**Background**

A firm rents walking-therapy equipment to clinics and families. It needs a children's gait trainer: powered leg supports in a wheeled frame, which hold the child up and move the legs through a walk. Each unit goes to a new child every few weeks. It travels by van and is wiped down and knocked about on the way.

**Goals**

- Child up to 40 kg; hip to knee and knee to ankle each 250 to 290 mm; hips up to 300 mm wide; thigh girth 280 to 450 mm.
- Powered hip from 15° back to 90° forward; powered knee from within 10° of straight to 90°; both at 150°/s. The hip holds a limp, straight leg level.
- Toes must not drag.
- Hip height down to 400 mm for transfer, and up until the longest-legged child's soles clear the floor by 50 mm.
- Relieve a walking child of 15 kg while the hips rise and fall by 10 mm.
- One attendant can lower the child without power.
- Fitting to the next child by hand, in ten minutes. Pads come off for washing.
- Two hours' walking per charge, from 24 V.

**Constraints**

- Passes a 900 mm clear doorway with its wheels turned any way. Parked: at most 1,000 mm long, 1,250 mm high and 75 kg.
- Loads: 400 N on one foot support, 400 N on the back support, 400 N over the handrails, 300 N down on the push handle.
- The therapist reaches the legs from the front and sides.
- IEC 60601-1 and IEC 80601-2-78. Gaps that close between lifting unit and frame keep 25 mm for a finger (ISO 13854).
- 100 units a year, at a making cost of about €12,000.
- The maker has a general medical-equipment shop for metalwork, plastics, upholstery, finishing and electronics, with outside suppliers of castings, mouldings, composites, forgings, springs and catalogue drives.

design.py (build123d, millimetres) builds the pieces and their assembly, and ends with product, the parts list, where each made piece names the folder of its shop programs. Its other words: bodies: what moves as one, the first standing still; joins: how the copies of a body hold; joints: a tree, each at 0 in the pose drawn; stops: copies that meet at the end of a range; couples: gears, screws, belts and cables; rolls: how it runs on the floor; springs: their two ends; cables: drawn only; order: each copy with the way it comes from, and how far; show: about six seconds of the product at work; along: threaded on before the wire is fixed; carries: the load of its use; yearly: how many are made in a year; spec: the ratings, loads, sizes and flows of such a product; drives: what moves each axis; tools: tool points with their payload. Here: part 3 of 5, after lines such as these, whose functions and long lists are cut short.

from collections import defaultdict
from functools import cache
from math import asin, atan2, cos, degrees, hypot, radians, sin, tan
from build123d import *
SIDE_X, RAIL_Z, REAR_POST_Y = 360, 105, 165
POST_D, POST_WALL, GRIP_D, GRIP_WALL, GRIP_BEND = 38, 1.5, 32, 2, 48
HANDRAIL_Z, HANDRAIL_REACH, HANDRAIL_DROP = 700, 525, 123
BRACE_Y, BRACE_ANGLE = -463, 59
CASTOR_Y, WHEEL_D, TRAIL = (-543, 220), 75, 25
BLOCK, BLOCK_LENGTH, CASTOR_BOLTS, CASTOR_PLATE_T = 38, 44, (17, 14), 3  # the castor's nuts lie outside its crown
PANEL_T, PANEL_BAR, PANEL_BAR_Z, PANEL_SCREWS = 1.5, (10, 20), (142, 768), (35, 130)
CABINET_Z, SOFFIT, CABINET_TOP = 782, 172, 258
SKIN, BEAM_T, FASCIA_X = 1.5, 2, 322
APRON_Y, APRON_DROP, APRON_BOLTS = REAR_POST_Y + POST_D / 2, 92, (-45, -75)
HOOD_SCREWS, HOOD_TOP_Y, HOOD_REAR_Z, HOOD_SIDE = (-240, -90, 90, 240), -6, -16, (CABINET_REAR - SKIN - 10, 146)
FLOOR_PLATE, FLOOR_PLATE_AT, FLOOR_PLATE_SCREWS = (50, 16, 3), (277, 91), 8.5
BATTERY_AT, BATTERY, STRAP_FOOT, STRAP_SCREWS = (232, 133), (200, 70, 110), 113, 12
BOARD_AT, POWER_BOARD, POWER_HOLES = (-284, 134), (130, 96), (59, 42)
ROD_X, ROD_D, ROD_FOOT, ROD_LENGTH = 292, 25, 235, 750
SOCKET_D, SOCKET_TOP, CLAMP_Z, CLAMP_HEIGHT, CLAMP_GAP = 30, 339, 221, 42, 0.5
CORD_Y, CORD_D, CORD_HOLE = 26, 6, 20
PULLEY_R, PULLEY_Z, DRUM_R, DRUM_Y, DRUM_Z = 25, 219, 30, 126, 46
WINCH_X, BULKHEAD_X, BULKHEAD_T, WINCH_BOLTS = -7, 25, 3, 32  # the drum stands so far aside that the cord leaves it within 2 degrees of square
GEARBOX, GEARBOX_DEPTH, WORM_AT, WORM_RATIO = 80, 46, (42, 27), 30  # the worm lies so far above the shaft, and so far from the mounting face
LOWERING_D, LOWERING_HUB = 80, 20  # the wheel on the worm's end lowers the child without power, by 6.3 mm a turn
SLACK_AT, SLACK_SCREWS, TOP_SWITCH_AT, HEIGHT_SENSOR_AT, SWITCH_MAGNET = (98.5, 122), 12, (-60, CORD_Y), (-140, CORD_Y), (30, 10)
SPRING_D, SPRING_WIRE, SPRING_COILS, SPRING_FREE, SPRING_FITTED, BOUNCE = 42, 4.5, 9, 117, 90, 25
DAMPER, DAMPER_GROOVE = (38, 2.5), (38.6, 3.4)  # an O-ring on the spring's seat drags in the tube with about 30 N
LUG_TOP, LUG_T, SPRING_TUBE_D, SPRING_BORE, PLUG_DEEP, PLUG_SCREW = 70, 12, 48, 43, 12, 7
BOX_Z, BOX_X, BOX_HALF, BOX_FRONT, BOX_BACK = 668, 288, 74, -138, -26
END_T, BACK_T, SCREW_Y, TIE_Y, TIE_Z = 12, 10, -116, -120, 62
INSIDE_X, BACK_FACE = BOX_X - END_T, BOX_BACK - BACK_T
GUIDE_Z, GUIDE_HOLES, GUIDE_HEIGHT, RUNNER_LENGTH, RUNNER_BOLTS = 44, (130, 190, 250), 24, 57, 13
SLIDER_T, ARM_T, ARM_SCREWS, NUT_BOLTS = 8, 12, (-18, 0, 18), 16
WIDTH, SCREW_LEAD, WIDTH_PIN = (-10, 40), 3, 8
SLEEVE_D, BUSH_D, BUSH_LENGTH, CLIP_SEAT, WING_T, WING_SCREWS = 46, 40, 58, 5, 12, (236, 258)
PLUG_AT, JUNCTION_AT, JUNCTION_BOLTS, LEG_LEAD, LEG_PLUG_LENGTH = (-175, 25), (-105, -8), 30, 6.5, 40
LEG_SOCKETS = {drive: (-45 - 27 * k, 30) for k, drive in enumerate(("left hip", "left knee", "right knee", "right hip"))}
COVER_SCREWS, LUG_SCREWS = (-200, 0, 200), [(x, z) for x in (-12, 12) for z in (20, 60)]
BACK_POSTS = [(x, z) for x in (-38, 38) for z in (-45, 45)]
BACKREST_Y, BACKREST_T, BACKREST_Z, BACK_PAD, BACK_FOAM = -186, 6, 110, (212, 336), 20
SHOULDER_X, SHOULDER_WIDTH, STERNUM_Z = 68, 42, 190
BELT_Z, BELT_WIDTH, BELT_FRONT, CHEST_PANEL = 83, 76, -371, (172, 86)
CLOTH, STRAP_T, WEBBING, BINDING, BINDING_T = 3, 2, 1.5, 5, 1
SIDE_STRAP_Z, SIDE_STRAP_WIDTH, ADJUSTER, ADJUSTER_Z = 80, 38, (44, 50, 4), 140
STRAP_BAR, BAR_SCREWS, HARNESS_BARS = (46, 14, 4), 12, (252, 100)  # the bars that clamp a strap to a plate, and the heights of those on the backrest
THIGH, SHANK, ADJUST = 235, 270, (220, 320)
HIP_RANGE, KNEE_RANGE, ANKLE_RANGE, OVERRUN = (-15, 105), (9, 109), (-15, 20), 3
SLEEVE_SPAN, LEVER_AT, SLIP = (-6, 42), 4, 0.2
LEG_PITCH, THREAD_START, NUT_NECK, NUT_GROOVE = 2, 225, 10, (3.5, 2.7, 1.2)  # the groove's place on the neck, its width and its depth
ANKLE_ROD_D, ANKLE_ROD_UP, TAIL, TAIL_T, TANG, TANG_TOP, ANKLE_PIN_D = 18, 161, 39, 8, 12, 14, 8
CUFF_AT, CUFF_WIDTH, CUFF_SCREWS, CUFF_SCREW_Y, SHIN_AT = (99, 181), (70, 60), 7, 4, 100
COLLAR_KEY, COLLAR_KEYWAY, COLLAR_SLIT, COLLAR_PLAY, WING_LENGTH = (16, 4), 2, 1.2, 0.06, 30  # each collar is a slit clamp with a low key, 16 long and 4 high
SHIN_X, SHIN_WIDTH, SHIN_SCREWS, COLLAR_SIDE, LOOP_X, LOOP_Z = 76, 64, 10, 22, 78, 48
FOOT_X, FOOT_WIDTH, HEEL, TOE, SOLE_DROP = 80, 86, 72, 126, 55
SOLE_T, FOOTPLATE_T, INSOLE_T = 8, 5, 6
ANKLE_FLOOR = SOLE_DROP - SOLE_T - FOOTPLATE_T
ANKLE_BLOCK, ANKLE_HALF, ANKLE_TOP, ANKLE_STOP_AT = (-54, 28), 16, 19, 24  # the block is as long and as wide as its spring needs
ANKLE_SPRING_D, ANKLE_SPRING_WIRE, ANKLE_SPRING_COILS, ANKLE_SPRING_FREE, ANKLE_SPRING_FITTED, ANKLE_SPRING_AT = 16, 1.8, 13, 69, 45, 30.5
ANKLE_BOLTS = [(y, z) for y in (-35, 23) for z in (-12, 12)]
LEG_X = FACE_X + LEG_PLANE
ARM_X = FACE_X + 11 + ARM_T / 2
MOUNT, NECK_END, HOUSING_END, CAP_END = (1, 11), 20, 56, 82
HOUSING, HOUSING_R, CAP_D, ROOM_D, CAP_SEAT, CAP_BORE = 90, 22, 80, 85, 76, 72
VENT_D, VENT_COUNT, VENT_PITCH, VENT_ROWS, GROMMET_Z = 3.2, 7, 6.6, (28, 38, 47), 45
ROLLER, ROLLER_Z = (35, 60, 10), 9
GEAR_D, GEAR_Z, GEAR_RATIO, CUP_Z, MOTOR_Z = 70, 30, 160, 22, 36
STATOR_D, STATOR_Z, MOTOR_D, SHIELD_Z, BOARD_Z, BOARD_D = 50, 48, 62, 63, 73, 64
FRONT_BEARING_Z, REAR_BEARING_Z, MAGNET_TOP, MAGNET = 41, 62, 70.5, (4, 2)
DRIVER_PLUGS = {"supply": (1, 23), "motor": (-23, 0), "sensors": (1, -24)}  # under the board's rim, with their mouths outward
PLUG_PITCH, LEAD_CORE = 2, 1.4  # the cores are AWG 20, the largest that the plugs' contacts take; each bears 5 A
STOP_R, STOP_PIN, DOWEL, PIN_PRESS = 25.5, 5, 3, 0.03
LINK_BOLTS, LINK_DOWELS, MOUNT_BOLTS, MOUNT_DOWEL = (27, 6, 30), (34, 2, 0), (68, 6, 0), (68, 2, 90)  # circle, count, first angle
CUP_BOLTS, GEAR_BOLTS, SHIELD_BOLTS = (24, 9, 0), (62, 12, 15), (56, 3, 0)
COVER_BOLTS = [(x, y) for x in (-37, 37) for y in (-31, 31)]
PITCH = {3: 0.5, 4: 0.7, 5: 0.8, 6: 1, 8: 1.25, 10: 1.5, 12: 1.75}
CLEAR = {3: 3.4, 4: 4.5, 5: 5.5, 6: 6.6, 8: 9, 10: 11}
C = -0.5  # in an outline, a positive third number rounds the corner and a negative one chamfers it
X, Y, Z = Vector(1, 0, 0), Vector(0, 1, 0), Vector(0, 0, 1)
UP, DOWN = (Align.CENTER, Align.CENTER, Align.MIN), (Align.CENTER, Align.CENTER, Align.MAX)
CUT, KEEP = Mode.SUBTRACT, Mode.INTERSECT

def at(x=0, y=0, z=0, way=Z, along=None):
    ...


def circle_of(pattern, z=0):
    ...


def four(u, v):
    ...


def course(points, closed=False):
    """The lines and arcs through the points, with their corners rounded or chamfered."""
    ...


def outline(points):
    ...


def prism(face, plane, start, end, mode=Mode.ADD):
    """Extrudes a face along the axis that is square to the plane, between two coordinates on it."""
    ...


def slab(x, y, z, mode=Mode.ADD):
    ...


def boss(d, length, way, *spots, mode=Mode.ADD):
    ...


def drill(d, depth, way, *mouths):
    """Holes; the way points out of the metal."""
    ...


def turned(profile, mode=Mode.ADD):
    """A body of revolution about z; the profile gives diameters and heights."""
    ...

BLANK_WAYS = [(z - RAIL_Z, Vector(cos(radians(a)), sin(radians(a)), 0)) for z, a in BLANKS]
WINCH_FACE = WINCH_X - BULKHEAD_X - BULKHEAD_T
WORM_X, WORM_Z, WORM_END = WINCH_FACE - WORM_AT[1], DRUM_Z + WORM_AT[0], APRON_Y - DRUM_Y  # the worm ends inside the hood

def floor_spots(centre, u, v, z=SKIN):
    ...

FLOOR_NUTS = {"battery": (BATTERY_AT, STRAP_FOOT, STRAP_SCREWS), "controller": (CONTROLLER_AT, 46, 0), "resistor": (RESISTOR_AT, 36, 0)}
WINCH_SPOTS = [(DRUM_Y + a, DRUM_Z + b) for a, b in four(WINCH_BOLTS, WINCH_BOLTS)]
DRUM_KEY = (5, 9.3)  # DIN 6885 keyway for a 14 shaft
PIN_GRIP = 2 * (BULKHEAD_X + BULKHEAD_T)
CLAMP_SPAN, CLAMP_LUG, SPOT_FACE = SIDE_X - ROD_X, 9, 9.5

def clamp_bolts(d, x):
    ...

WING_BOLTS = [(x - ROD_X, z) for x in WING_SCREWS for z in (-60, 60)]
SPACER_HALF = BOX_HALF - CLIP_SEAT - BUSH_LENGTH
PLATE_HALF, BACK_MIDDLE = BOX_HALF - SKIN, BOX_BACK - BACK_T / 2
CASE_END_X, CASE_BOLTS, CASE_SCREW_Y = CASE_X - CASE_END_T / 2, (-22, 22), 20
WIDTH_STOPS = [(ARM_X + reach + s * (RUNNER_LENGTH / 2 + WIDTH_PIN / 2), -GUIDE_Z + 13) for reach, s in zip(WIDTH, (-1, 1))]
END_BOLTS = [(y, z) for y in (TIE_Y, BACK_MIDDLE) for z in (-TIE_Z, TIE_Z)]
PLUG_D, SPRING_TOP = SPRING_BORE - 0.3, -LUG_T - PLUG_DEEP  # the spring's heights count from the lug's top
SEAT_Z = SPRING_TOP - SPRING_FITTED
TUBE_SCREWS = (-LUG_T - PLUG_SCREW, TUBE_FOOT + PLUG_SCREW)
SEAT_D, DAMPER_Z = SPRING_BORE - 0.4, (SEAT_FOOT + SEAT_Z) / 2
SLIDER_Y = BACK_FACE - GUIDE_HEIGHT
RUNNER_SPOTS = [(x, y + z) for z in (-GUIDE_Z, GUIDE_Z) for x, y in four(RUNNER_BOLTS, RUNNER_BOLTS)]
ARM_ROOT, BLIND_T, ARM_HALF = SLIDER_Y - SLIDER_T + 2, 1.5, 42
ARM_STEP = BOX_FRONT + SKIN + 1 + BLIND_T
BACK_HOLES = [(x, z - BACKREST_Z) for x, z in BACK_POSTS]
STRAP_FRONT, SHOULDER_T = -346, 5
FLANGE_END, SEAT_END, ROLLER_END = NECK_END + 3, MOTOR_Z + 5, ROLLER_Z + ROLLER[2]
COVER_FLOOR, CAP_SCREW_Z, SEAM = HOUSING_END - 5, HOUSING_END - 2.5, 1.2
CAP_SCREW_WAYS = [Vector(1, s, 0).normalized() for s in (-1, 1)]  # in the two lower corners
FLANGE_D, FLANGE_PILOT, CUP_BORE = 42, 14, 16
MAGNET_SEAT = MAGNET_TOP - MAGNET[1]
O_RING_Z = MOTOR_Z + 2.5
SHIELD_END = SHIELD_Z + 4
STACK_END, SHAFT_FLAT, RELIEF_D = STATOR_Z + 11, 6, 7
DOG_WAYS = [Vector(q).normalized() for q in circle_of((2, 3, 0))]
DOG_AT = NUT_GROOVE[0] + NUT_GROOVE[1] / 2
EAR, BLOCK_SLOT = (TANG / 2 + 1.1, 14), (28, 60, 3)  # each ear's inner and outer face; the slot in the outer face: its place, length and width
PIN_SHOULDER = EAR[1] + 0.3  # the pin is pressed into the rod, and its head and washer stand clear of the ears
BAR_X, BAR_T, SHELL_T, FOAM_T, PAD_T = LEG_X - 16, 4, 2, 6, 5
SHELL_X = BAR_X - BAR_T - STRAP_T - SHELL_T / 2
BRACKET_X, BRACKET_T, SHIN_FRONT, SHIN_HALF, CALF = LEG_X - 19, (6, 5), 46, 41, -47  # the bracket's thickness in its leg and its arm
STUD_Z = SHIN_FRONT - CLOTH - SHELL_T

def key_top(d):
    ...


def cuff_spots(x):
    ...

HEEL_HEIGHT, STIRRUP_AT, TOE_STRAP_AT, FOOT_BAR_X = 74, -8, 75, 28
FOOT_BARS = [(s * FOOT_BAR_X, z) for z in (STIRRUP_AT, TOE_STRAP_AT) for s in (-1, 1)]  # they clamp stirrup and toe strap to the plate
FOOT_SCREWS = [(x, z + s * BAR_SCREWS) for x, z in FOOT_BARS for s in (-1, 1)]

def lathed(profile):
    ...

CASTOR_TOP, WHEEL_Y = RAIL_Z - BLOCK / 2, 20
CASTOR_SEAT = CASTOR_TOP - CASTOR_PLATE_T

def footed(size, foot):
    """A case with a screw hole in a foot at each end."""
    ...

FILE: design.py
@cache
def make_controller():
    return footed((80, 62, 26), FLOOR_NUTS["controller"][1])


@cache
def make_brake_resistor():
    return footed((60, 18, 16), FLOOR_NUTS["resistor"][1])


JUNCTION = (76, 24, 24)


@cache
def make_junction():
    with BuildPart() as p:
        Box(*JUNCTION, align=UP)
        fillet(p.edges().filter_by(Axis.Z), 3)
        drill(4, 8, -Z, *floor_spots((0, 0), JUNCTION_BOLTS, 0, 0))
    return p.part


@cache
def make_battery():
    with BuildPart() as p:
        Box(*BATTERY, align=UP)
        fillet(p.edges().filter_by(Axis.Z), 6)
    return p.part


MOTOR_AT, WORM_CASE, WORM_WHEEL, WORM_FLAT = (138, -4), 44, (68, 10), 4  # the motor's top above the drum's axis, and its middle behind it


@cache
def make_winch_motor():
    """z runs along its shaft from the mounting face, x up and y forward. The motor drives the worm through a bevel stage, which runs back freely."""
    h, (rise, depth), (wheel, width) = GEARBOX / 2, WORM_AT, WORM_WHEEL
    with BuildPart() as p:
        prism(outline([(x, y, 8) for x, y in ((-h, -h), (h, -h), (h, h), (-h, h))]), Plane.XY, -GEARBOX_DEPTH, 0)
        boss(32, WORM_CASE + h, Y, (rise, -WORM_CASE, -depth))
        boss(52, MOTOR_AT[0] - rise, X, (rise, MOTOR_AT[1], -depth))
        boss(50, 26, -Z, (0, 0, -GEARBOX_DEPTH))  # cam limit switch
        drill(14.1, 40, Z, (0, 0, 0))
        drill(wheel + 1, width + 0.1, Z, (0, 0, width / 2 + 0.05 - depth))
        drill(10.1, 75, -Y, (rise, -WORM_CASE, -depth))
        drill(15.5, 30.1, -Y, (rise, -15.05, -depth))
        drill(CLEAR[5], GEARBOX_DEPTH, Z, *[(*q, 0) for q in four(WINCH_BOLTS, WINCH_BOLTS)])
    return p.part


@cache
def make_winch_shaft():
    wheel, (near, far) = WORM_WHEEL[0], (s * WORM_WHEEL[1] / 2 - WORM_AT[1] for s in (1, -1))
    with BuildPart() as p:
        turned([(0, -39), (14, -39), (14, far), (wheel, far), (wheel, near), (14, near), (14, 0), (13.98, 0), (13.98, PIN_GRIP + 2, C), (0, PIN_GRIP + 2)])
        slab((3.5, DRUM_KEY[1] - 0.3), (0.01 - DRUM_KEY[0] / 2, DRUM_KEY[0] / 2 - 0.01), (12, 44))  # its parallel key
    return p.part


@cache
def make_winch_worm():
    """z runs to the rear, from the drum's axis."""
    with BuildPart() as p:
        turned([(0, -30), (10, -30), (10, -15), (15, -15), (15, 15), (10, 15), (10, WORM_END, C), (0, WORM_END)])
        slab((WORM_FLAT, 6), (-5, 5), (WORM_CASE + 1, WORM_END), CUT)
        drill(4, 10, Z, (0, 0, WORM_END))
    return p.part


LOWERING_SEAT = 10


@cache
def make_lowering_wheel():
    """Its origin is the worm's end. It is smooth and has no spokes, as it turns with the winch."""
    with BuildPart() as p:
        turned([(10.05, -12, C), (LOWERING_HUB, -12, C), (LOWERING_HUB, 14), (LOWERING_D, 14, 5), (LOWERING_D, 30, 5), (66, 30, 2), (64, 20), (9, 20), (9, LOWERING_SEAT),
                (CLEAR[4], LOWERING_SEAT), (CLEAR[4], 0), (10.05, 0)])
        slab((WORM_FLAT + 0.03, 6), (-4, 4), (-11, 0))
    return p.part


@cache
def make_flanged_bush(bore, outside, length, flange):
    return lathed([(bore, 0), (flange, 0), (flange, 1), (outside, 1), (outside, length), (bore, length)])


RAIL_HIGH, RAIL_SEAT = 12.5, 7.2


@cache
def make_guide_rail():
    with BuildPart() as p:
        prism(outline([(-7.5, 0), (7.5, 0), (7.5, 5), (6, 7), (7.5, 9), (7.5, RAIL_HIGH), (-7.5, RAIL_HIGH), (-7.5, 9), (-6, 7), (-7.5, 5)]), Plane.YZ, GUIDE_HOLES[0] - 15, GUIDE_HOLES[-1] + 15)
        drill(CLEAR[4], RAIL_HIGH, Z, *[(x, 0, RAIL_HIGH) for x in GUIDE_HOLES])
        drill(7.5, RAIL_HIGH - RAIL_SEAT, Z, *[(x, 0, RAIL_HIGH) for x in GUIDE_HOLES])
    return p.part


@cache
def make_runner():
    half = [(17, GUIDE_HEIGHT), (17, 4.5), (7.55, 4.5), (7.55, 5.03), (6.06, 7), (7.55, 8.97), (7.55, RAIL_HIGH + 0.05)]
    with BuildPart() as p:
        prism(outline(half + [(-y, z) for y, z in half[::-1]]), Plane.YZ, -RUNNER_LENGTH / 2, RUNNER_LENGTH / 2)
        drill(4, 6, Z, *[(*q, GUIDE_HEIGHT) for q in four(RUNNER_BOLTS, RUNNER_BOLTS)])
    return p.part


WHEEL_X, HUB_SCREW = BOX_X + 1, 5


@cache
def make_width_screw():
    end = WHEEL_X + 22
    half = [(14, INSIDE_X - 4), (13, INSIDE_X - 4), (13, INSIDE_X), (10, INSIDE_X), (10, end, C), (0, end)]
    with BuildPart() as p:
        turned([(q[0], -q[1], *q[2:]) for q in half[::-1]] + half)
        for s in (-1, 1):
            slab((4, 6), (-5, 5), (s * WHEEL_X, s * end), CUT)
    return p.part


@cache
def make_width_nut():
    with BuildPart() as p:
        turned([(14.1, -5), (44, -5), (44, 0), (21.95, 0), (21.95, 25, C), (14.1, 25)])
        slab((-11, 11), (-30, 30), (-5, 25), KEEP)
        drill(CLEAR[5], 5, Z, (0, NUT_BOLTS, 0), (0, -NUT_BOLTS, 0))
    return p.part


@cache
def make_handwheel():
    with BuildPart() as p:
        turned([(10, 0), (26, 0), (26, 9), (90, 9, 4), (90, 28, 4), (74, 28, 2), (72, 14), (26, 14), (24, 23, 1), (10, 23)])
        boss(15, 12, -Z, *circle_of((67, 12, 0), 28), mode=CUT)
        drill(5, 9, X, (13, 0, HUB_SCREW))
    return p.part


LEVER_STUD = 14


@cache
def make_lever():
    """Its origin is the tip of its stud; the handle points along x."""
    with BuildPart() as p:
        turned([(0, 0), (6, 0, C), (6, LEVER_STUD), (10, LEVER_STUD), (10, LEVER_STUD + 4), (13, LEVER_STUD + 4), (13, LEVER_STUD + 18, 1.5), (0, LEVER_STUD + 18)])
        prism(outline([(0, LEVER_STUD + 7), (44, LEVER_STUD + 19, 2), (43, LEVER_STUD + 25, 2), (0, LEVER_STUD + 16)]), Plane.XZ, -3.5, 3.5)
        drill(7, 2, Z, (0, 0, LEVER_STUD + 18))
    return p.part


@cache
def make_star_knob():
    with BuildPart() as p:
        turned([(0, 12), (6, 12), (6, 0), (14, 0), (14, 8), (28, 10), (28, 19, 2), (0, 19)])
        boss(8, 12, Z, *circle_of((29, 6, 0), 8), mode=CUT)
    return p.part


@cache
def make_buckle():
    with BuildPart() as p:
        Box(44, 24, 8, align=UP)
        fillet(p.edges().filter_by(Axis.Z), 3)
        for s in (-1, 1):
            slab((-9, 5), (s * 8, s * 12), (2, 6), CUT)
        slab((8, 9), (-12, 12), (6, 8), CUT)
    return p.part


@cache
def make_strap_loop(width):
    half = width / 2 + 2.2
    path = Wire(course([(x, y, 2.2) for x, y in ((-6, -half), (6, -half), (6, half), (-6, half))], closed=True))
    with BuildPart() as p:
        with BuildSketch(Plane(path @ 0, x_dir=Z, z_dir=path % 0)):
            SlotOverall(5.9, 3.9)
        sweep(path=path)
    return p.part


@cache
def make_strap_adjuster():
    """x runs up the strap."""
    with BuildPart() as p:
        with BuildSketch():
            RectangleRounded(*ADJUSTER[:2], 4)
            for x, length in ((-17, 4), (-4, 8), (12, 6)):
                with Locations((x, 0)):
                    RectangleRounded(length, SIDE_STRAP_WIDTH + 3, 1, mode=CUT)
        extrude(amount=ADJUSTER[2] / 2, both=True)
    return p.part


@cache
def make_circular_spline():
    with BuildPart() as p:
        turned([(51, GEAR_Z), (GEAR_D, GEAR_Z, -0.3), (GEAR_D, MOTOR_Z, -0.3), (51, MOTOR_Z)])
        drill(CLEAR[3], 6, Z, *circle_of(GEAR_BOLTS, MOTOR_Z))
    return p.part


@cache
def make_flexspline():
    with BuildPart() as p:
        turned([(CUP_BORE, CUP_Z), (31.5, CUP_Z), (31.5, CUP_Z + 1.5), (50.8, CUP_Z + 1.5, C), (50.8, MOTOR_Z - 0.5), (49.4, MOTOR_Z - 0.5), (49.4, CUP_Z + 2.3), (31.5, CUP_Z + 2.3),
                (31.5, CUP_Z + 3), (CUP_BORE, CUP_Z + 3)])
        drill(CLEAR[4], 3, Z, *circle_of(CUP_BOLTS, CUP_Z + 3))
    return p.part


@cache
def make_wave_generator():
    with BuildPart() as p:
        turned([(14, GEAR_Z), (37, GEAR_Z), (37, GEAR_Z + 1), (46, GEAR_Z + 1), (46, GEAR_Z), (49.3, GEAR_Z), (49.3, MOTOR_Z - 0.5), (14, MOTOR_Z - 0.5)])
        slab((SHAFT_FLAT + 0.03, 9), (-5, 5), (GEAR_Z, MOTOR_Z - 0.5))
    return p.part


@cache
def make_stator():
    with BuildPart() as p:
        turned([(30, STATOR_Z + 2), (STATOR_D - 4, STATOR_Z + 2), (STATOR_D - 4, STATOR_Z), (STATOR_D - 0.05, STATOR_Z), (STATOR_D - 0.05, STACK_END), (30, STACK_END)])
        with PolarLocations(19.5, 12):  # coils
            with Locations((0, 0, STATOR_Z - 1)):
                Box(6, 7, 14, align=UP)
    return p.part


# ---------------------------------------------------------------- putting it together

PLACES, BODIES, JOINS, STANDARD = defaultdict(list), defaultdict(list), [], {}
JOINTS, COUPLES, DRIVES, STOPS, SPRINGS, CABLES, TOOLS, WHEELS = ([] for _ in range(8))
SCREW_KINDS = {"Cap": "ISO4762", "Button": "ISO7380", "Set": "ISO4026"}


def numbers(v):
    return [round(c, 4) for c in v]


class Bench:
    """A frame of reference, the body that pieces put there belong to, and the list of steps they go on.
    A right-hand side is laid out as a left one and mirrored; its pieces are symmetric about their own XZ plane, or have a right-hand version."""

    def __init__(self, body, frame=Location(), side=1, steps=None, name=None):
        self.body, self.frame, self.side, self.name = body, frame, side, name
        self.steps = [] if steps is None else steps

    def on(self, place=Location(), body=None, side=None):
        return Bench(body or self.body, self.frame * place, side or self.side, self.steps)

    def aside(self, name):
        return Bench(self.body, self.frame, self.side, name=name)

    def point(self, *p):
        q = (self.frame * Pos(*p)).position
        return Vector(self.side * q.X, q.Y, q.Z)

    def way(self, v):
        return (self.point(*v) - self.point(0, 0, 0)).normalized()

    def lay(self, piece, place=Location()):
        here = self.on(place)
        PLACES[piece].append(at(*here.point(0, 0, 0), here.way(Z), here.way(X)))
        BODIES[self.body].append(copy := f"{piece}-{len(PLACES[piece])}")
        return copy

    def step(self, copies, way, travel, **words):
        route = words if "in_place" in words or "path" in words else {"from": numbers(self.way(way)), "travel": travel, **words}
        self.steps.append({"put": list(copies), **route})

    def put(self, piece, *places, way=Z, travel=60, **joins):
        copies = [self.lay(piece, place) for place in places or [Location()]]
        self.step(copies, way, travel)
        for kind, others in joins.items():
            JOINS.extend([copy, other, kind] for copy in copies for other in ([others] if isinstance(others, str) else others))
        return copies if len(copies) > 1 else copies[0]

    def wind(self, piece, *places, how="wound", **joins):
        """A strap is laid in its place, and so needs no way in."""
        copies = [self.lay(piece, place) for place in places or [Location()]]
        self.step(copies, Z, 0, in_place=how)
        JOINS.extend([copy, other, kind] for kind, other in joins.items() for copy in copies)
        return copies[0]

    def fit(self, group, way, travel):
        self.steps.append({"group": group.name, "steps": group.steps})
        self.step(["@" + group.name], way, travel)

    def standard(self, piece, bought, way, spots, travel=30, come=None, **joins):
        STANDARD[piece] = bought
        return self.put(piece, *[at(*q, way) for q in spots], way=come or way, travel=travel, **joins)

    def screws(self, kind, d, length, way, *spots):
        """Those of the legs, the carriage and the winch go in with thread-locking compound."""
        return self.standard(f"{kind} screw M{d}x{length}", f"{SCREW_KINDS[kind]} M{d}x{length}", way, spots, length + 12)

    def dowels(self, d, length, way, into, *spots):
        return self.standard(f"Dowel {d}x{length}", f"ISO2338 {d}x{length}", way, spots, length + 12, press=into)

    def washers(self, d, way, *spots):
        return self.standard(f"Washer M{d}", f"ISO7089 M{d}", way, spots)

    def clinch(self, d, way, sheet, *spots):
        return self.standard(f"Clinch nut M{d}", f"CLINCH M{d}", way, spots, 10, press=sheet)

    def panel_part(self, piece, d, place, *moving, wall=SKIN):
        """It comes from outside, and its nut from inside."""
        here = self.on(place)
        here.step([here.lay(name) for name in (piece, *moving)], Z, 60)
        here.put(f"Panel nut M{d}", at(0, 0, -wall, -Z), way=-Z, travel=45)

    def bearing(self, size, place, way, turning, shaft=None, travel=30):
        outer, inner = self.lay(f"Bearing {size} outer", place), self.on(body=turning).lay(f"Bearing {size} inner", place)
        STANDARD.update({f"Bearing {size} {race}": f"BEARING {size}" for race in ("outer", "inner")})
        self.step([outer, inner], way, travel)
        if shaft:
            JOINS.append([inner, shaft, "press"])  # a k5 seat, drawn at its nominal size
        return outer, inner

    def joint(self, name, kind, moves, axis, **words):
        """A hinge turns the same way on both sides; a slide is mirrored."""
        way = self.way(axis) * (1 if kind == "slide" else self.side)
        JOINTS.append({"name": name, "type": kind, "on": self.body, "moves": moves, "at": numbers(self.point(0, 0, 0)), "axis": numbers(way), **words})

    def through(self, spot, way=None):
        return self.body, self.point(*spot), way and self.way(way)

    def past(self, *spots):
        return [self.through(spot) for spot in spots]


SIDES = {"left": 1, "right": -1}
UPRIGHT = at(way=-Y, along=X)  # x stays, y is up, z forward
OUTWARD = at(way=X, along=Y)  # x to the rear, y up, z outward
WORM = at(WORM_X, DRUM_Y, WORM_Z, Y, Z)
frame = Bench("frame")
BODIES["frame"] = []


def cable(d, *points, finish="black rubber"):
    """Where a point has no way of its own, the cable heads from the point before to the point after."""
    spots = [p[1] for p in points]
    heading = lambda k: ((spots[k] - spots[k - 1]).normalized() + (spots[k + 1] - spots[k]).normalized()).normalized()
    CABLES.append({"d": d, "finish": finish, "through": [[body, numbers(spot), numbers(way or heading(k))] for k, (body, spot, way) in enumerate(points)]})


def build_cabinet(c):
    tray = c.put("Tray")
    c.clinch(4, -Z, tray, *[q for spots in FLOOR_NUTS.values() for q in floor_spots(*spots, z=0)])
    c.clinch(4, -Y, tray, *[(x, APRON_Y, HOOD_REAR_Z) for x in HOOD_SCREWS])
    c.clinch(5, Z, tray, *floor_spots(FLOOR_PLATE_AT, FLOOR_PLATE_SCREWS, 0))
    c.standard("Clinch standoff", "STANDOFF M3x8", Z, floor_spots(BOARD_AT, *POWER_HOLES, z=0), come=-Z, press=tray)
    beam = c.put("Beam", way=-Y, weld=tray)
    c.clinch(4, -Z, beam, *[(x, HOOD_TOP_Y, CABINET_TOP - SKIN - BEAM_T) for x in HOOD_SCREWS])
    c.put("Rod holder", *[Pos(s * ROD_X, 0, SOFFIT) for s in (1, -1)], way=-Z, weld=beam)
    mount = c.aside("winch bulkhead")
    bulkheads = [c.put("Bulkhead", Pos(WINCH_X + BULKHEAD_X + BULKHEAD_T / 2, 0, 0), way=Y, travel=200), mount.put("Bulkhead", Pos(WINCH_FACE + BULKHEAD_T / 2, 0, 0))]
    mount.clinch(5, X, bulkheads[1], *[(WINCH_FACE + BULKHEAD_T, *q) for q in WINCH_SPOTS])
    c.fit(mount, Y, 200)
    JOINS.extend([bulkhead, sheet, "weld"] for bulkhead in bulkheads for sheet in (tray, beam))
    c.put("Left cheek", way=X, weld=[tray, beam])
    c.put("Right cheek", way=-X, weld=[tray, beam])
    c.put("Fascia", way=-Y, glue=beam)  # on double-sided tape
    c.put("Cord grommet", at(0, CORD_Y, SOFFIT, -Z), way=-Z, travel=20, snap=beam)
    return tray, beam, bulkheads


def build_side_frame(name, side):
    s = frame.on(Pos(SIDE_X, 0, 0), side=side).aside(f"{name} side frame")
    rail = s.put("Base rail", at(0, sum(CASTOR_Y) / 2, RAIL_Z, Y, X))
    ends = [at(0, y, RAIL_Z, Z, Y * out) for y, out in zip(CASTOR_Y, (-1, 1))]
    blocks = [s.put("Castor block", end, way=Y * out, weld=rail) for end, out in zip(ends, (-1, 1))]
    posts = [s.put(piece, at(0, y, RAIL_Z, Z, -Y), weld=rail) for piece, y in (("Front post", 0), ("Rear post", REAR_POST_Y))]
    for post, y, top in zip(posts, (0, REAR_POST_Y), (CABINET_Z + SOFFIT, CABINET_Z)):
        s.put("Post plug", Pos(0, y, top), weld=post)
    s.put("Crush tube", *[at(0, REAR_POST_Y, CABINET_Z + z, Y) for z in APRON_BOLTS], way=Y, weld=posts[1])
    bar, _ = s.put("Panel bar", *[at(0, 0, z, Z, Y) for z in PANEL_BAR_Z], way=X, weld=posts)
    slope = radians(BRACE_ANGLE)
    brace = s.put("Brace", at(0, BRACE_Y, RAIL_Z, Vector(0, -sin(slope), cos(slope)), Vector(0, cos(slope), sin(slope))), weld=rail)
    handrail = s.put("Handrail", at(0, 0, HANDRAIL_Z, Z, -Y), way=-Y, weld=[posts[0], brace])
    s.put("Handrail plug", Pos(0, -HANDRAIL_REACH, HANDRAIL_Z - HANDRAIL_DROP), way=-Z, glue=handrail)
    for z, way in BLANK_WAYS:
        s.on(at(0, 0, RAIL_Z, Z, -Y)).put("Blank", at(*(way * POST_D / 2 + Z * z), way), way=way, travel=20, snap=posts[0])
    build_panel(s, "Inner panel", -1, bar)
    for where, y, end, block in zip(("front", "rear"), CASTOR_Y, ends, blocks):
        s.put("Castor cap", end, glue=block)
        build_castor(s.on(at(0, y, 0, Z, Y)), f"{name} {where}", block)
    frame.fit(s, -Z, 300)
    t = frame.on(Pos(SIDE_X, 0, CABINET_Z), side=side)
    for y, z in ((0, SOFFIT + BEAM_T), (REAR_POST_Y, SKIN)):
        t.washers(8, Z, (0, y, z))
        t.screws("Cap", 8, 20, Z, (0, y, z + 1.6))
    t.screws("Button", 6, 50, Y, *[(0, APRON_Y + SKIN, z) for z in APRON_BOLTS])
    t.standard("Lock nut M6", "ISO7040 M6", -Y, [(0, REAR_POST_Y - POST_D / 2, z) for z in APRON_BOLTS], 15)
    build_panel(t.on(Pos(0, 0, -CABINET_Z)), "Side panel", 1, bar)


def build_panel(s, piece, out, bar):
    s.put(piece, at(out * (PANEL_BAR[0] + PANEL_T) / 2, 0, 0, Z, Y), way=X * out, glue=bar)  # double-sided tape holds its foot
    s.screws("Button", 4, 6, X * out, *[(out * (PANEL_BAR[0] / 2 + PANEL_T), y, PANEL_BAR_Z[1]) for y in PANEL_SCREWS])


def build_castor(s, name, block):
    fork = s.on(body=f"{name} castor")
    axle = fork.on(at(TRAIL, 0, WHEEL_D / 2, Y, X))
    wheel = axle.on(body=f"{name} wheel")
    sides = (Location(), Rot(180, 0, 0))
    tyres = [wheel.lay("Castor tyre", turn * Pos(0, 0, WHEEL_Y)) for turn in sides]
    caps = [wheel.lay("Hub cap", turn * Pos(0, 0, WHEEL_Y + 8)) for turn in sides]
    swivelling = [fork.lay("Castor body"), fork.lay("Castor pedal"), wheel.lay("Castor wheels"), *tyres, *caps]
    studs = s.screws("Set", 5, 16, -Z, *[(*q, CASTOR_SEAT - 3) for q in four(*CASTOR_BOLTS)])
    JOINS.extend([stud, block, "glue"] for stud in studs)  # studs and nuts have thread-locking compound
    s.step([s.lay("Castor plate"), *swivelling], -Z, 40)
    STANDARD["Thin nut M5"] = "ISO4035 M5"
    for x, y in four(*CASTOR_BOLTS):  # nut and spanner come from the side
        s.step([s.lay("Thin nut M5", at(x, y, CASTOR_SEAT, -Z, Y))], -Z, 0, path=[numbers(s.way(-Z) * 3.4), numbers(s.way(Y * y) * 30)])
    s.joint(f"{name} swivel", "hinge", fork.body, Z)
    axle.joint(wheel.body, "hinge", wheel.body, Z)
    WHEELS.append([wheel.body, tyres[0]])


def build_rod_socket(side):
    s = frame.on(Pos(ROD_X, 0, CLAMP_Z), side=side)
    clamp = s.put("Clamp body", way=-X)
    s.put("Post cap", Pos(CLAMP_SPAN, 0, 0), way=X, clamp=f"Front post-{1 if side > 0 else 2}")
    s.screws("Cap", 5, 16, X, *clamp_bolts(POST_D, CLAMP_SPAN + CLAMP_GAP + CLAMP_LUG - 1))
    s.screws("Set", 5, 5, X, (CLAMP_SPAN + POST_D / 2 + 5, 0, 0))
    socket = s.put("Rod socket", Pos(0, 0, ROD_FOOT - CLAMP_Z), way=-X)
    s.put("Socket cap", Rot(0, 0, 180), way=-X, clamp=socket)
    s.screws("Cap", 5, 16, -X, *clamp_bolts(SOCKET_D, 1 - CLAMP_GAP - CLAMP_LUG))
    return socket


def build_width_drive(p):
    """One screw, right-handed on the left and left-handed on the right, moves both hip arms on their rails."""
    back = p.put("Back plate")
    runners, pins = {}, {}
    for name, side in SIDES.items():
        s = p.on(side=side)
        runners[name] = []
        for z in (-GUIDE_Z, GUIDE_Z):
            row = s.on(Pos(0, BACK_FACE, z) * UPRIGHT)
            runners[name].append(row.on(body=f"{name} hip arm").lay("Runner", Pos(ARM_X, 0, 0)))
            row.step([row.lay("Guide rail"), runners[name][-1]], Z, 40)
            row.screws("Cap", 4, 16, Z, *[(x, 0, RAIL_SEAT) for x in GUIDE_HOLES[::2]])
            row.screws("Cap", 4, 16, Z, (GUIDE_HOLES[1], 0, RAIL_SEAT))
            row.steps[-1]["aside"] = {runners[name][-1]: numbers(row.way(-X) * 20)}
        pins[name] = s.put("Width stop pin", *[at(x, BOX_BACK, z, -Y) for x, z in WIDTH_STOPS], way=-Y, press=back)
    p.put("Lift lug", way=Y)
    p.screws("Cap", 6, 20, -Y, *[(x, BACK_FACE, z) for x, z in LUG_SCREWS])
    p.put("Backrest post", *[at(x, BACK_FACE, z, -Y) for x, z in BACK_POSTS], way=-Y)
    p.screws("Cap", 6, 20, Y, *[(x, BOX_BACK, z) for x, z in BACK_POSTS])
    for side in SIDES.values():
        s = p.on(side=side)
        s.put("Case end", Pos(CASE_END_X, 0, 0) * OUTWARD, way=Y)
        s.screws("Cap", 4, 16, -Y, *[(CASE_END_X, BACK_FACE, z) for z in CASE_BOLTS])

    g = p.aside("width screw with arms")
    axis = Pos(0, SCREW_Y, 0) * at(way=X, along=Z)
    screw = g.on(body="width screw").lay("Width screw", axis)
    nuts = {name: g.on(body=f"{name} hip arm", side=side).lay("Width nut", Pos(ARM_X - ARM_T / 2, SCREW_Y, 0) * OUTWARD) for name, side in SIDES.items()}
    g.step([screw, *nuts.values()], Z, 40)
    arms = {}
    for name, side in SIDES.items():
        a = g.on(Pos(ARM_X, 0, 0), f"{name} hip arm", side)
        arms[name] = a.put("Hip arm", OUTWARD, way=X, travel=160)
        a.screws("Cap", 5, 16, -X, *[(-ARM_T / 2 - 5, SCREW_Y, s * NUT_BOLTS) for s in (-1, 1)])
        a.put("Slider", Pos(0, SLIDER_Y, 0) * UPRIGHT, way=Y)
        a.screws("Cap", 6, 20, Y, *[(0, SLIDER_Y, z) for z in ARM_SCREWS])
    p.fit(g, -Y, 40)
    return back, screw, nuts, arms, runners, pins


def build_spring(hook):
    """The cord runs down through lug, spring and seat, and is knotted under the seat. The cap is drawn home with a clamp, against the preload."""
    def screws(z):
        for way in (X, -X):
            hook.screws("Button", 4, 8, way, way * SPRING_TUBE_D / 2 + Z * z)

    r = hook.on(body="spring seat")
    hook.put("Spring tube", way=-Z, travel=150)
    screws(TUBE_SCREWS[0])
    spring = hook.put("Lift spring", Pos(0, 0, SEAT_Z), way=-Z, travel=130)
    piston = r.aside("spring seat")
    seat = piston.put("Spring seat")
    piston.standard("Damper ring", "ORING {}x{}".format(*DAMPER), Z, [(0, 0, DAMPER_Z)], come=-Z)
    r.fit(piston, -Z, 110)
    cap = hook.put("Spring cap", way=-Z, travel=30)
    screws(TUBE_SCREWS[1])
    hook.on(Pos(0, 0, SEAT_Z)).joint("bounce", "slide", r.body, Z, range=[0, BOUNCE])
    STOPS.extend({"joint": "bounce", "at": v, "between": [seat, copy]} for v, copy in ((0, cap), (BOUNCE, "Lift lug-1")))
    SPRINGS.append({"copy": spring, "from": [r.body, numbers(r.point(0, 0, SEAT_Z))], "to": [hook.body, numbers(hook.point(0, 0, SPRING_TOP))]})


def build_rear_case(p):
    """It is wired on the bench; every lead plugs into it from outside."""
    rear = p.aside("rear case")
    case = rear.put("Rear case")
    rear.panel_part("Lead socket", 16, at(*PLUG_AT, -BOX_HALF, -Z))
    for spot in LEG_SOCKETS.values():
        rear.panel_part("Leg socket", 12, at(*spot, -BOX_HALF, -Z))
    rear.put("Junction", Pos(*JUNCTION_AT, SKIN - BOX_HALF), way=-Y)
    rear.screws("Button", 4, 8, -Z, *floor_spots(JUNCTION_AT, JUNCTION_BOLTS, 0, -BOX_HALF))
    rear.standard("Switch magnet", "MAGNET {}x{}".format(*SWITCH_MAGNET), -Z, [(*TOP_SWITCH_AT, BOX_HALF - SKIN)], glue=case)
    p.fit(rear, Y, 100)
    for way in (Z, -Z):
        p.screws("Button", 4, 8, way, *[(s * CASE_END_X, CASE_SCREW_Y, way.Z * BOX_HALF) for s in (-1, 1)])
    p.put("Cord grommet", Pos(0, CORD_Y, BOX_HALF), travel=20, snap=case)


def build_pelvis(p):
    back, screw, nuts, arms, runners, pins = build_width_drive(p)
    p.on(Pos(0, SCREW_Y, 0)).joint("hip width", "hinge", "width screw", X, range=[-360 * WIDTH[1] / SCREW_LEAD, -360 * WIDTH[0] / SCREW_LEAD])
    for name, side in SIDES.items():
        s = p.on(side=side)
        a = s.on(Pos(ARM_X, 0, 0), f"{name} hip arm")
        a.screws("Cap", 4, 12, -Y, *[(x, SLIDER_Y - SLIDER_T, z) for x, z in RUNNER_SPOTS])
        a.put("Blind", Pos(0, ARM_STEP - BLIND_T / 2, 0), way=-Y, travel=200, glue=arms[name])
        s.on(Pos(ARM_X, SLIDER_Y, 0)).joint(f"{name} width", "slide", a.body, X, range=list(WIDTH))
        COUPLES.append({"follows": f"{name} width", "drive": "hip width", "ratio": -SCREW_LEAD / 360, "between": [nuts[name], screw], "unit": True})
        STOPS.extend({"joint": f"{name} width", "at": reach, "between": [runners[name][0], pin]} for reach, pin in zip(WIDTH, pins[name]))
        e = s.on(Pos(INSIDE_X, 0, 0) * OUTWARD)
        e.bearing(6900, Pos(SCREW_Y, 0, 0), Z, "width screw", shaft=screw, travel=50)
        e.put("End plate")
        e.screws("Button", 5, 20, Z, *[(y, z, END_T) for y, z in END_BOLTS[2:]])
    for z in (-TIE_Z, TIE_Z):
        p.put("Tie rod", at(0, TIE_Y, z, X), way=Z * z, travel=30)
    for side in SIDES.values():
        s = p.on(side=side)
        s.screws("Button", 5, 20, X, *[(BOX_X, y, z) for y, z in END_BOLTS[:2]])
        w = s.on(Pos(WHEEL_X, SCREW_Y, 0) * at(way=X, along=Z), "width screw")
        w.put("Handwheel")
        w.screws("Set", 5, 8, X, (12, 0, HUB_SCREW))
    p.put("Box cover", way=-Y, travel=200)
    for way in (Z, -Z):
        p.screws("Button", 4, 8, way, *[(x, BACK_MIDDLE, way.Z * BOX_HALF) for x in COVER_SCREWS])

    build_spring(p.on(Pos(0, CORD_Y, LUG_TOP)))
    build_rear_case(p)

    bushes = {}
    for name, side in SIDES.items():
        s = p.on(Pos(ROD_X, 0, 0), side=side).aside(f"{name} sleeve")
        sleeve = s.put("Sleeve", UPRIGHT)
        s.put("Bush spacer", travel=100)
        bushes[name] = [s.put("Ball bush", at(*(way * SPACER_HALF), way), way=way, travel=80) for way in (-Z, Z)]
        for way in (-Z, Z):
            s.put("Circlip", at(*(way * (BOX_HALF - CLIP_SEAT)), way), way=way, travel=20, snap=sleeve)
        p.fit(s, Y, 60)
        p.on(side=side).screws("Cap", 6, 20, Y, *[(x + ROD_X, BOX_BACK + WING_T, z) for x, z in WING_BOLTS])
    return bushes

def build_harness(p):
    def clamp(x, t, height, length):
        p.put("Harness bar", at(x, BACKREST_Y + t, height, Y, X), way=Y, travel=20)
        p.screws("Button", 4, length, Y, *[(x + s * BAR_SCREWS, BACKREST_Y + t + STRAP_BAR[2], height) for s in (-1, 1)])

    b = p.on(Pos(0, BACKREST_Y, BACKREST_Z) * UPRIGHT)
    plate = b.put("Backrest")
    b.screws("Button", 6, 16, Z, *[(*q, BACKREST_T) for q in BACK_HOLES])
    foam = b.put("Back foam", Pos(0, 0, BACKREST_T), glue=plate)
    cover = b.put("Back cover", Pos(0, 0, BACKREST_T + BACK_FOAM), glue=foam)
    b.put("Back binding", at(0, 0, BACKREST_T + BACK_FOAM / 2 + 1, Y, X), sew=cover)
    b.put("Pelvis pad", Pos(0, 54 - BACK_PAD[1] / 2, BACKREST_T + BACK_FOAM + 2), glue=cover)
    straps = []
    for x in (SHOULDER_X, -SHOULDER_X):
        straps.append(p.put("Shoulder strap", at(x, 0, 0, Z, Y), way=X * x, travel=100))
        clamp(x, SHOULDER_T, HARNESS_BARS[0], 16)
        p.put("Strap adjuster", at(x, STRAP_FRONT, ADJUSTER_Z, Y, Z), way=Y, travel=20, sew=straps[-1])
        p.wind("Side strap", at(x, 0, 0, Z, Y), how="threaded")
        clamp(x, WEBBING, HARNESS_BARS[1], 12)
    front = p.on(Pos(0, STRAP_FRONT + SHOULDER_T / 2, STERNUM_Z) * at(way=Y, along=X))
    strap = front.put("Sternum strap", travel=20, sew=straps)
    front.put("Buckle", at(0, 0, 0, -Z, X), way=-Z, sew=strap)


def build_belt(p, side, post):
    b = p.on(Pos(0, 0, BELT_Z) * UPRIGHT)
    belt = b.put("Belt", way=Y, travel=5, glue=post)  # hook tape keeps it from riding up
    b.put("Belt loop", way=Y, travel=90, sew=belt)
    b.put("Belt binding", *[Pos(0, s * (BELT_WIDTH - BINDING) / 2, 0) for s in (-1, 1)], way=X, travel=20, sew=belt)
    if side > 0:
        b.put("Belt tongue", way=Y, travel=90, sew=belt)
    else:
        panel = b.put("Chest panel", Pos(0, 0, CLOTH / 2 - BELT_FRONT), sew=belt)
        b.put("Panel binding", Pos(0, 0, CLOTH / 2 - BELT_FRONT + 5), sew=panel)


def wire_drive(d):
    """The three plugs go in from the side while the cap is off. Each contact has a core of its own, and the cores rise between the motor and the cap's wall."""
    point = lambda x, y, z, way=None: d.through((x, d.side * y, z), way and Vector(way.X, d.side * way.Y, way.Z))  # both sides have the same board
    gap, level, notch = (MOTOR_D + CAP_BORE) / 4, BOARD_Z - 1, STACK_END + 1.4
    (sx, sy), (mx, my), (hx, hy) = DRIVER_PLUGS.values()
    for k, colour in enumerate(("red", "red", "black", "black", "yellow", "green")):  # the lead's six cores
        x, z, out = sx + PLUG_PITCH * (k - 2.5), GROMMET_Z + LEAD_CORE * (1 - k % 3), LEAD_CORE * (k // 3 - 0.5)
        cable(LEAD_CORE, point(2 - ROOM_D / 2, -out, z, X), point(-34 - out, 9, z), point(-23.5 - out, 26 + out, z + 1), point(x, gap, 60, Z), point(x, gap, level - 7, Z),
              point(x, sy + 3.5, level, -Y), finish=f"{colour} plastic")
    for k, colour in enumerate(("blue", "blue", "white", "yellow", "yellow", "white", "red", "red")):  # two leads a phase, and the thermistor's two
        start, end = LEAD_CORE * (k - 2.5), my + PLUG_PITCH * (k - 3.5)
        cable(LEAD_CORE, point(-22.5, start, notch, -X), point(-28.5, start, notch, -X), point(-34.3, (start + end) / 2, (notch + level) / 2, Z), point(-28.5, end, level, X),
              point(mx - 3.5, end, level, X), finish=f"{colour} plastic")
    cable(1.8, point(-22.5, -5.2, notch, -X), point(-26.5, -5.2, notch, -X), point(-31.5, -11.5, notch), point(-22, -25, notch), point(hx, -gap, level - 6, Z), point(hx, hy - 3, level, Y))


def build_drive(name, bench, turn, output, span, pose, sense):
    """A strain wave drive. The turn is the output's angle as drawn; the sense is +1 if the joint's angle grows with it."""
    d = bench.aside(f"{name} drive")
    out, rotor = d.on(Rot(0, 0, turn), output), d.on(body=f"{name} rotor")
    housing = d.put("Gear housing")
    d.dowels(DOWEL, 10, -Z, housing, *circle_of(MOUNT_DOWEL, MOUNT[1] + 5))
    d.step([d.lay("Roller ring outer", Pos(0, 0, ROLLER_Z)), inner := out.lay("Roller ring inner", Pos(0, 0, ROLLER_Z))], -Z, 30)
    JOINS.append([f"Roller ring outer-{len(PLACES['Roller ring outer'])}", housing, "press"])  # both rings are push fits, and are clamped at their faces
    flange = out.put("Output flange", way=-Z, press=inner)
    out.dowels(DOWEL, 10, -Z, flange, *circle_of(LINK_DOWELS, 5))
    out.put("Clamp disc")
    d.step([d.lay("Circular spline"), cup := out.lay("Flexspline")], Z, 40)
    out.screws("Cap", 4, 12, Z, *circle_of(CUP_BOLTS, CUP_Z + 3))
    rod = out.put("Sensor rod", travel=80, glue=flange)
    out.put("Output magnet", Pos(0, 0, MAGNET_SEAT), glue=rod)

    m = d.aside(f"{name} motor")
    spin = m.on(body=rotor.body)
    case = m.put("Motor housing")
    m.put("Shaft seal", Pos(0, 0, MOTOR_Z), way=-Z, press=case)
    m.standard("O-ring", "ORING 67x1.5", Z, [(0, 0, O_RING_Z)], come=-Z)
    front = m.bearing(6802, Pos(0, 0, FRONT_BEARING_Z), Z, spin.body)
    shaft = spin.put("Rotor shaft", press=front[1])
    m.step([stator := m.lay("Stator"), magnets := spin.lay("Rotor", Pos(0, 0, STATOR_Z + 2))], Z, 40)
    JOINS.extend([[stator, case, "glue"], [magnets, shaft, "glue"]])
    rear = m.bearing(6802, Pos(0, 0, REAR_BEARING_Z), Z, spin.body, shaft=shaft)
    plate = m.put("End shield")
    JOINS.extend([[front[0], case, "glue"], [rear[0], plate, "glue"]])  # the outer rings are bonded under a light preload
    spin.put("Rod seal", Pos(0, 0, GEAR_Z), way=-Z, travel=15, press=shaft)
    m.put("Hex standoff", *[Pos(*q) for q in circle_of(SHIELD_BOLTS, SHIELD_END)])
    generator = spin.put("Wave generator", way=-Z, glue=shaft)  # on the flat, with retaining compound
    d.fit(m, Z, 60)
    d.screws("Cap", 3, 16, Z, *circle_of(GEAR_BOLTS, SEAT_END))

    c = d.aside(f"{name} cover")
    cover = c.put("Vented cover")
    c.put("Grommet", at(-HOUSING / 2, 0, GROMMET_Z, -X), way=-X, travel=20, snap=cover)  # the lead is drawn through it before its crimped contacts go into their plug
    d.fit(c, Z, 80)
    d.screws("Cap", 3, 10, -Z, *[(*q, NECK_END) for q in COVER_BOLTS])
    d.put("Driver board", Pos(0, 0, BOARD_Z))
    d.screws("Cap", 3, 5, Z, *circle_of(SHIELD_BOLTS, BOARD_Z + 1.6))
    wire_drive(d)
    d.put("End cap")
    for way in CAP_SCREW_WAYS:
        d.screws("Set", 3, 6, way, way * ((CAP_SEAT - 0.1) / 2 + 6) + Z * CAP_SCREW_Z)

    d.joint(name, "hinge", output, Z * sense, range=[v - pose for v in span])
    d.joint(rotor.body, "hinge", rotor.body, Z * sense)
    COUPLES.append({"follows": rotor.body, "drive": name, "ratio": -GEAR_RATIO, "between": [generator, cup], "unit": True})
    # 0.3 N m at 7 A, less 0.02 for the seals, through 160:1 at 63%. A slow walk asks about 13 N m; the driver limits the knee to less than the hip
    DRIVES.append({"joint": name, "by": [stator, magnets], "rated": 28, "peak": 40 if span == HIP_RANGE else 34, "speed": 180})
    return d


def build_nut(n, piece, neck_d, start):
    nut = n.put(piece, travel=20)
    for way in DOG_WAYS:  # with thread-locking compound: they stand clear of the groove's floor
        n.put("Dog screw", at(*(way * (neck_d / 2 - NUT_GROOVE[2] + 0.1) + Z * (start + DOG_AT)), way), way=way, travel=15, glue=nut)
    return nut


def clamp_collar(s, collar, tube, end, d, way):
    """The bench lies on the tube's axis. The key is slid up the tube's groove into the collar, and is bonded there; the wing screw then draws the slit shut."""
    key = s.lay("Collar key", at(*(X * end + way * key_top(d)), way, X))
    s.step([key], X, 0, path=[numbers(s.way(X) * (COLLAR_KEY[0] + 1)), numbers(s.way(way) * 12)])
    JOINS.extend([[key, collar, "glue"], [collar, tube, "clamp"]])


def build_cuffs(t, name):
    """The bench has its origin on the hip's axis, in the robot's middle."""
    c = t.aside(f"{name} cuffs")
    c.put("Cuff bar", at(BAR_X - BAR_T / 2, 0, 0, Z, -Y))
    upper, lower = (c.on(Pos(0, -down, 0)) for down in CUFF_AT)
    collar = upper.put("Thigh collar", way=X)
    for cuff, kind, loop, length, width in zip((upper, lower), ("Upper", "Lower"), ("Strap loop", "Narrow loop"), (16, 8), CUFF_WIDTH):
        cuff.put("Cuff spacer", *[at(*q, -X) for q in cuff_spots(BAR_X - BAR_T)], way=-X, travel=10)
        cuff.put(loop, Pos(LOOP_X, 0, LOOP_Z))
        strap = cuff.wind(f"{kind} strap")
        for piece in ("Cuff binding", f"{kind} binding"):
            cuff.wind(piece, *[Pos(0, s * (width - BINDING) / 2, 0) for s in (-1, 1)], sew=strap)
        lining, way, inward = ("Cuff", Y, Z - X) if cuff is upper else ("Lower", -Y, -Z - X)
        shell = cuff.put(f"{lining} shell", way=way, travel=80)
        cuff.screws("Button", 4, length, -X, *cuff_spots(SHELL_X - SHELL_T / 2))
        cuff.put(f"{lining} foam", way=inward, travel=12, glue=shell)  # on hook tape, to be taken off and washed
        if cuff is upper:
            cuff.put("Thigh pad", Pos(0, 6, 0), way=Y, travel=110, sew=strap)
    return c, collar


def build_shin(s, name):
    c = s.aside(f"{name} shin pad")
    shell = c.put("Shin shell")
    c.standard("Clinch stud", "STUD M6x18", Z, [(SHIN_X, 0, STUD_Z)], come=-Z, press=shell)
    c.put("Shin foam", way=-Z, glue=shell)  # foam and strap lie on hook tape, to be taken off and washed
    strap = c.wind("Shin strap", glue=shell)
    c.wind("Shin binding", *[Pos(0, side * (SHIN_WIDTH - BINDING) / 2, 0) for side in (-1, 1)], sew=strap)
    c.put("Calf pad", Pos(0, -22, 0), way=-Y, travel=110, sew=strap)
    s.put("Shin bracket", way=-X)
    s.screws("Button", 4, 12, -X, *[(BRACKET_X - BRACKET_T[0], 0, side * SHIN_SCREWS) for side in (-1, 1)])
    s.fit(c, -Z, 120)
    s.put("Star knob", Pos(SHIN_X, 0, SHIN_FRONT + BRACKET_T[1]), travel=25)


def build_foot(a, name, toes, rod):
    """The bench is the ankle rod's, with its origin on the ankle's axis."""
    f = a.on(Rot(0, 0, -toes), f"{name} foot").aside(f"{name} foot")
    block = f.put(f"{name.title()} ankle block")
    for way in (Z, -Z):  # from between the ears
        f.step([bush := f.lay("Ankle bush", at(*(way * (EAR[0] - 1)), way))], way, 0, path=[numbers(f.way(-way) * 8), numbers(f.way(-X) * 30)])
        JOINS.append([bush, block, "press"])
    u = f.on(at(ANKLE_FLOOR, 0, FOOT_X - LEG_X, -Y, Z))
    plate = u.put("Footplate", Pos(0, -FOOTPLATE_T / 2, 0), way=-Y)
    f.screws("Button", 4, 12, X, *[(ANKLE_FLOOR + FOOTPLATE_T, *q) for q in ANKLE_BOLTS])
    stirrup = u.put("Stirrup", at(0, 0, STIRRUP_AT, Y, X), way=Y)
    u.put("Toe strap", at(0, 0, TOE_STRAP_AT, Y, X), way=Y)
    u.put("Strap bar", *[at(x, STRAP_T, z, Y, Z) for x, z in FOOT_BARS], way=Y, travel=15)
    u.screws("Button", 4, 10, -Y, *[(x, -FOOTPLATE_T, z) for x, z in FOOT_SCREWS])
    u.put("Sole", Pos(0, -FOOTPLATE_T - SOLE_T / 2, 0), way=-Y, glue=plate)
    u.step([insole := u.lay("Insole", Pos(0, INSOLE_T / 2, 0))], Y, 0, path=[numbers(u.way(Y) * 8), numbers(u.way(Z) * 200)])
    JOINS.append([insole, plate, "glue"])  # on hook tape
    cup = u.put("Heel cup", at(way=Y, along=Z), way=Y, sew=stirrup)
    rise = Vector(0, sin(radians(38)), cos(radians(38)))
    u.put("Instep strap", at(0, 34, -26, rise, X), way=rise, travel=100, sew=cup)  # one end opens by hook and loop
    a.fit(f, X, 70)
    a.put("Ankle pin", way=-Z, travel=45, press=rod)
    a.washers(6, Z, (0, 0, PIN_SHOULDER))
    STANDARD["Wing nut"] = "DIN315 M6"
    a.put("Wing nut", at(0, 0, PIN_SHOULDER + 1.6, Z, Y))

    g = a.on(Rot(0, 0, -toes), f.body)
    face = lambda down, angle, s: down * tan(radians(angle)) + s * TAIL_T / 2 / cos(radians(angle))  # where the tail's front or rear face lies in the block
    tip = face(ANKLE_SPRING_AT - ANKLE_SPRING_D / 2, toes, -1)
    spring = g.put("Ankle spring", at(ANKLE_SPRING_AT, tip, 0, -Y), way=-Y, travel=60)
    plug = g.put("Spring plug", at(ANKLE_SPRING_AT, tip - ANKLE_SPRING_FITTED, 0, -Y, X), way=-Y, travel=20, glue=block)  # plug and stops have thread-locking compound
    for angle, s, down, d, length, holder in zip(ANKLE_RANGE, (-1, 1), (ANKLE_SPRING_AT, ANKLE_STOP_AT), (5, 4), (40, 16), (plug, block)):
        stop = g.screws("Set", d, length, Y * s, (down, face(down + 0.39 * d, angle, s) + s * length, 0))
        JOINS.append([stop, holder, "glue"])
        STOPS.append({"joint": f"{name} ankle", "at": angle - toes, "between": [stop, rod]})
    SPRINGS.append({"copy": spring, "from": [g.body, numbers(g.point(ANKLE_SPRING_AT, tip - ANKLE_SPRING_FITTED, 0))], "to": [a.body, numbers(g.point(ANKLE_SPRING_AT, tip, 0))]})
    a.joint(f"{name} ankle", "hinge", g.body, -Z, range=[v - toes for v in ANKLE_RANGE], holds_by="load", after={"lift": 100})
    TOOLS.append({"on": plate, "at": numbers(u.point(0, 0, 20)), "payload_kg": 2.7})  # the leg of a child of 40 kg, 6.4 kg, has this moment at the hip


def build_length(name, bench, slide, drawn, lever_at, key, screw, nut, sense):
    """A link's length. The nut on the threaded tube sets it, a key stops it twisting, and a clamping lever locks it; all three sit on the bench's body.
    The bench has its origin on the keyway's floor, and the slide is the bench of the upper body with the name of the lower one. The sense is +1 if the nut travels, and -1 if the screw does."""
    piece, span, holder = key
    key = bench.put(piece, at(sum(span) / 2, -SLIP, 0, -Y, X), way=-Y, travel=25, press=holder)
    here = bench.on(at(lever_at, 0, 0, -Y, X))
    lever = here.on(body=f"{name} lever").put("Lever", travel=25)
    JOINTS.append({"name": f"{name} lever", "type": "screw", "on": bench.body, "moves": f"{name} lever", "at": numbers(here.point(0, 0, 0)), "axis": numbers(here.way(Z)),
                   "pitch": PITCH[6], "range": [0, 45]})  # what frees the nut; with its handle lifted and reset, it screws right out
    upper, lower = slide
    travel, free = [v - drawn for v in ADJUST], {"lift": 100, f"{name} lever": 45}
    upper.joint(f"{name} length", "slide", lower, X, range=travel, holds_by=[lever, screw], after=free)
    upper.on(body=bench.body).joint(f"{name} nut", "hinge", f"{name} nut", X * bench.side, range=sorted(sense * 360 * v / LEG_PITCH for v in travel), holds_by=[lever, screw], after=free)
    COUPLES.append({"follows": f"{name} length", "drive": f"{name} nut", "ratio": sense * LEG_PITCH / 360, "between": [screw, nut]})
    STOPS.extend({"joint": f"{name} length", "at": v, "between": [copy, screw]} for v, copy in zip(travel, (lever, key)[::sense]))
